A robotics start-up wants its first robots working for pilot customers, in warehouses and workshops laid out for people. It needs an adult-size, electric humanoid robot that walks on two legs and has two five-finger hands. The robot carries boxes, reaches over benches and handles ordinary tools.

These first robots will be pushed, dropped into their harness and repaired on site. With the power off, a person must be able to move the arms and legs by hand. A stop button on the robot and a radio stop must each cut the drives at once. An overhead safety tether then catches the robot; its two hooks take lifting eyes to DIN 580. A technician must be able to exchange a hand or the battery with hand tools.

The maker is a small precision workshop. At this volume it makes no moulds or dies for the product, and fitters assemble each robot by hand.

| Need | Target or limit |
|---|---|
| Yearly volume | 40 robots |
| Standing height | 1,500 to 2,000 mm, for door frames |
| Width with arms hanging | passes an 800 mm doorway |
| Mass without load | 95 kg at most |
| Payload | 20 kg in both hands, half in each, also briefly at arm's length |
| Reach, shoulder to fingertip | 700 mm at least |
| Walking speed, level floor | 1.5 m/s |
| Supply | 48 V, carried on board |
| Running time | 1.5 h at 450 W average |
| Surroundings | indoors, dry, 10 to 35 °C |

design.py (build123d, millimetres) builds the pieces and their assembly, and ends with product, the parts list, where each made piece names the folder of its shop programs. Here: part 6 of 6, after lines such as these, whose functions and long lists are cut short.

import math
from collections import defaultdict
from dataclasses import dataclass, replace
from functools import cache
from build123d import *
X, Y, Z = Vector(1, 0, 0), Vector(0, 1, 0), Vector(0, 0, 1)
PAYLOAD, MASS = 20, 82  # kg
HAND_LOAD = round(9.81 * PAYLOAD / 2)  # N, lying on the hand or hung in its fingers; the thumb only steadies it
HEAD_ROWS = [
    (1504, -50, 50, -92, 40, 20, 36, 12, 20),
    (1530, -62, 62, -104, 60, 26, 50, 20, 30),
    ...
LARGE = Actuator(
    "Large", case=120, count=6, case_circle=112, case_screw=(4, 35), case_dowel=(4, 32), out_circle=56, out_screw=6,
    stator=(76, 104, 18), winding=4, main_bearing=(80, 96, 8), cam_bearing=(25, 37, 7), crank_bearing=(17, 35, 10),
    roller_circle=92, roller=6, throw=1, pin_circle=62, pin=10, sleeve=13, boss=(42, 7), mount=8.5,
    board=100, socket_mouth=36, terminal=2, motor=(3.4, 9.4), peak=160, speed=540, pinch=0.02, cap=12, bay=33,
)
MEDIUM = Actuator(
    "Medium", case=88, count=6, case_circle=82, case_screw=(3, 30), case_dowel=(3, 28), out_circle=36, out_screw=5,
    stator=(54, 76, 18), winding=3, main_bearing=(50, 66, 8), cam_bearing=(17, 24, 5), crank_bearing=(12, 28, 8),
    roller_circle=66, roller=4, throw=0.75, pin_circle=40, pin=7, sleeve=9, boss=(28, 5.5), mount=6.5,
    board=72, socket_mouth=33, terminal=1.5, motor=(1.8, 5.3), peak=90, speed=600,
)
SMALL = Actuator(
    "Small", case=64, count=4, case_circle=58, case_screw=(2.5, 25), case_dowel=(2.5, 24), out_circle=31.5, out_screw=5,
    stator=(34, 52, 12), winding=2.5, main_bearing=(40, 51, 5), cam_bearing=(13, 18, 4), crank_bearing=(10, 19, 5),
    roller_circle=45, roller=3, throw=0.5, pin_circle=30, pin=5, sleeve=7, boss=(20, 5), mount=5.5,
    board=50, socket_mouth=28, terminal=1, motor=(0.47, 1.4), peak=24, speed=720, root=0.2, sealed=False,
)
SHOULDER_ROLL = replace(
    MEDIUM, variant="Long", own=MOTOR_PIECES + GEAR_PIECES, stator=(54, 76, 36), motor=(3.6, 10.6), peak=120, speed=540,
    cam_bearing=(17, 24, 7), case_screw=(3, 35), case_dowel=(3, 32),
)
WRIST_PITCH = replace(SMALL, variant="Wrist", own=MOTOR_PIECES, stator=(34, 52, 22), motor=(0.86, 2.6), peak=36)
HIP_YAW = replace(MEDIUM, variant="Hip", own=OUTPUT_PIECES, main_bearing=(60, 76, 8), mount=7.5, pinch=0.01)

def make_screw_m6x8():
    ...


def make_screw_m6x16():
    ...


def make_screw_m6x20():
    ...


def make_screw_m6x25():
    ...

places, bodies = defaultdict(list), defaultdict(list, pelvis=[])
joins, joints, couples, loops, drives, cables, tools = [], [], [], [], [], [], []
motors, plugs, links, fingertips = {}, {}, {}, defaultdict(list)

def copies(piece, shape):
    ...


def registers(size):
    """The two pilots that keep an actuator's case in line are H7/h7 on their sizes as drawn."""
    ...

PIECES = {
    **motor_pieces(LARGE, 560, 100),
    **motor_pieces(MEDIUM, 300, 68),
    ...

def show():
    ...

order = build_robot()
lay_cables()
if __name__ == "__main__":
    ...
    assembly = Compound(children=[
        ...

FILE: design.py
        *copies("Screw M6x8, thread lock", make_screw_m6x8()),  # Screw M6x8, thread lock
        *copies("Screw M6x16, thread lock", make_screw_m6x16()),  # Screw M6x16, thread lock
        *copies("Screw M6x20, thread lock", make_screw_m6x20()),  # Screw M6x20, thread lock
        *copies("Screw M6x25, thread lock", make_screw_m6x25()),  # Screw M6x25, thread lock
    ])
    product = {
        "name": "Phantom MK1 humanoid robot",
        "yearly": 40,
        "pieces": PIECES,
        "bodies": bodies,
        "joins": joins,
        "joints": joints,
        "couples": couples,
        "loops": loops,
        "drives": drives,  # the controller ends each range; there are no hard stops
        "tools": tools,
        "balances": True,
        "carries": [  # a hand takes its half of the payload on the palm, or on its four fingertips
            *({"on": [tool["on"]], "newtons": HAND_LOAD} for tool in tools),
            *({"on": tips, "newtons": HAND_LOAD, "way": links[palm].way(X)} for palm, tips in fingertips.items()),
        ],
        # The main switch works the battery's management board, which cuts every outlet; the charge socket goes to the pack's protected inlet.
        # 48 V: battery (20 Ah, 100 A fuse), contactor, power board; 10 A on average, 80 A at the peak. The chopper takes what braking gives back.
        # 12 V: the torso's converter on the battery's 5 A outlet, fused with 7.5 A: computer, safety relay, contactor coil.
        # 5 V from the computer's USB: cameras, inertial sensor.
        # The stop button, the radio stop and the computer's watchdog each trip the safety relay, which cuts the drives at once, twice over and without
        # the computer: one channel drops the contactor, whose mirror contact it watches, and the other opens the battery's main outlet.
        # Drivers that lose their bus short their windings, which damps the fall. The crouch belongs to the ordinary stop only.
        # Eleven chains of 48 V and CAN leave the power board; each driver passes its chain on, and the last has a terminator in its free socket:
        #   each leg, three: hip roll and hip yaw; hip pitch (its 12 V also runs the thigh's fan) and lower ankle crank; knee and upper ankle crank
        #   each arm: shoulder pitch, shoulder roll, arm yaw, elbow, forearm roll, wrist pitch, wrist roll, hand converter
        #   waist lean; waist yaw; neck: yaw, pitch (XT30, 5 A fuse)
        # Each large drive has a feed of its own: XT60, 2.5 mm2, 35 A fuse. Its CAN pair ends in a latching plug beside each XT60
        # At rated torque and full speed a large drive takes 20 A and a medium one 12: 32 A for knee and ankle together.
        # Beyond a large drive, a chain has XT30 plugs, 1.3 mm2 and a 15 A fuse on that driver; the controller shares these 720 W among an arm's drives.
        # Each stator's three phase pins and two thermistor pins plug into the driver in its rear cap, which also carries both encoders. There are no brakes.
        # 12 V in each hand: its converter, 4 A, with one lead of supply and servo bus to each of the six servos.
        "cables": cables,
        "tolerances": {piece: fits for size in (LARGE, MEDIUM, SMALL, SHOULDER_ROLL, WRIST_PITCH, HIP_YAW) for piece, fits in registers(size).items()},
        "order": order,
        "show": show(),
        "spec": {"grams": MASS * 1000, "size": [None, None, HEAD_ROWS[-1][0]], "volts": 48, "watts": 450, "run_hours": 1.5},
    }
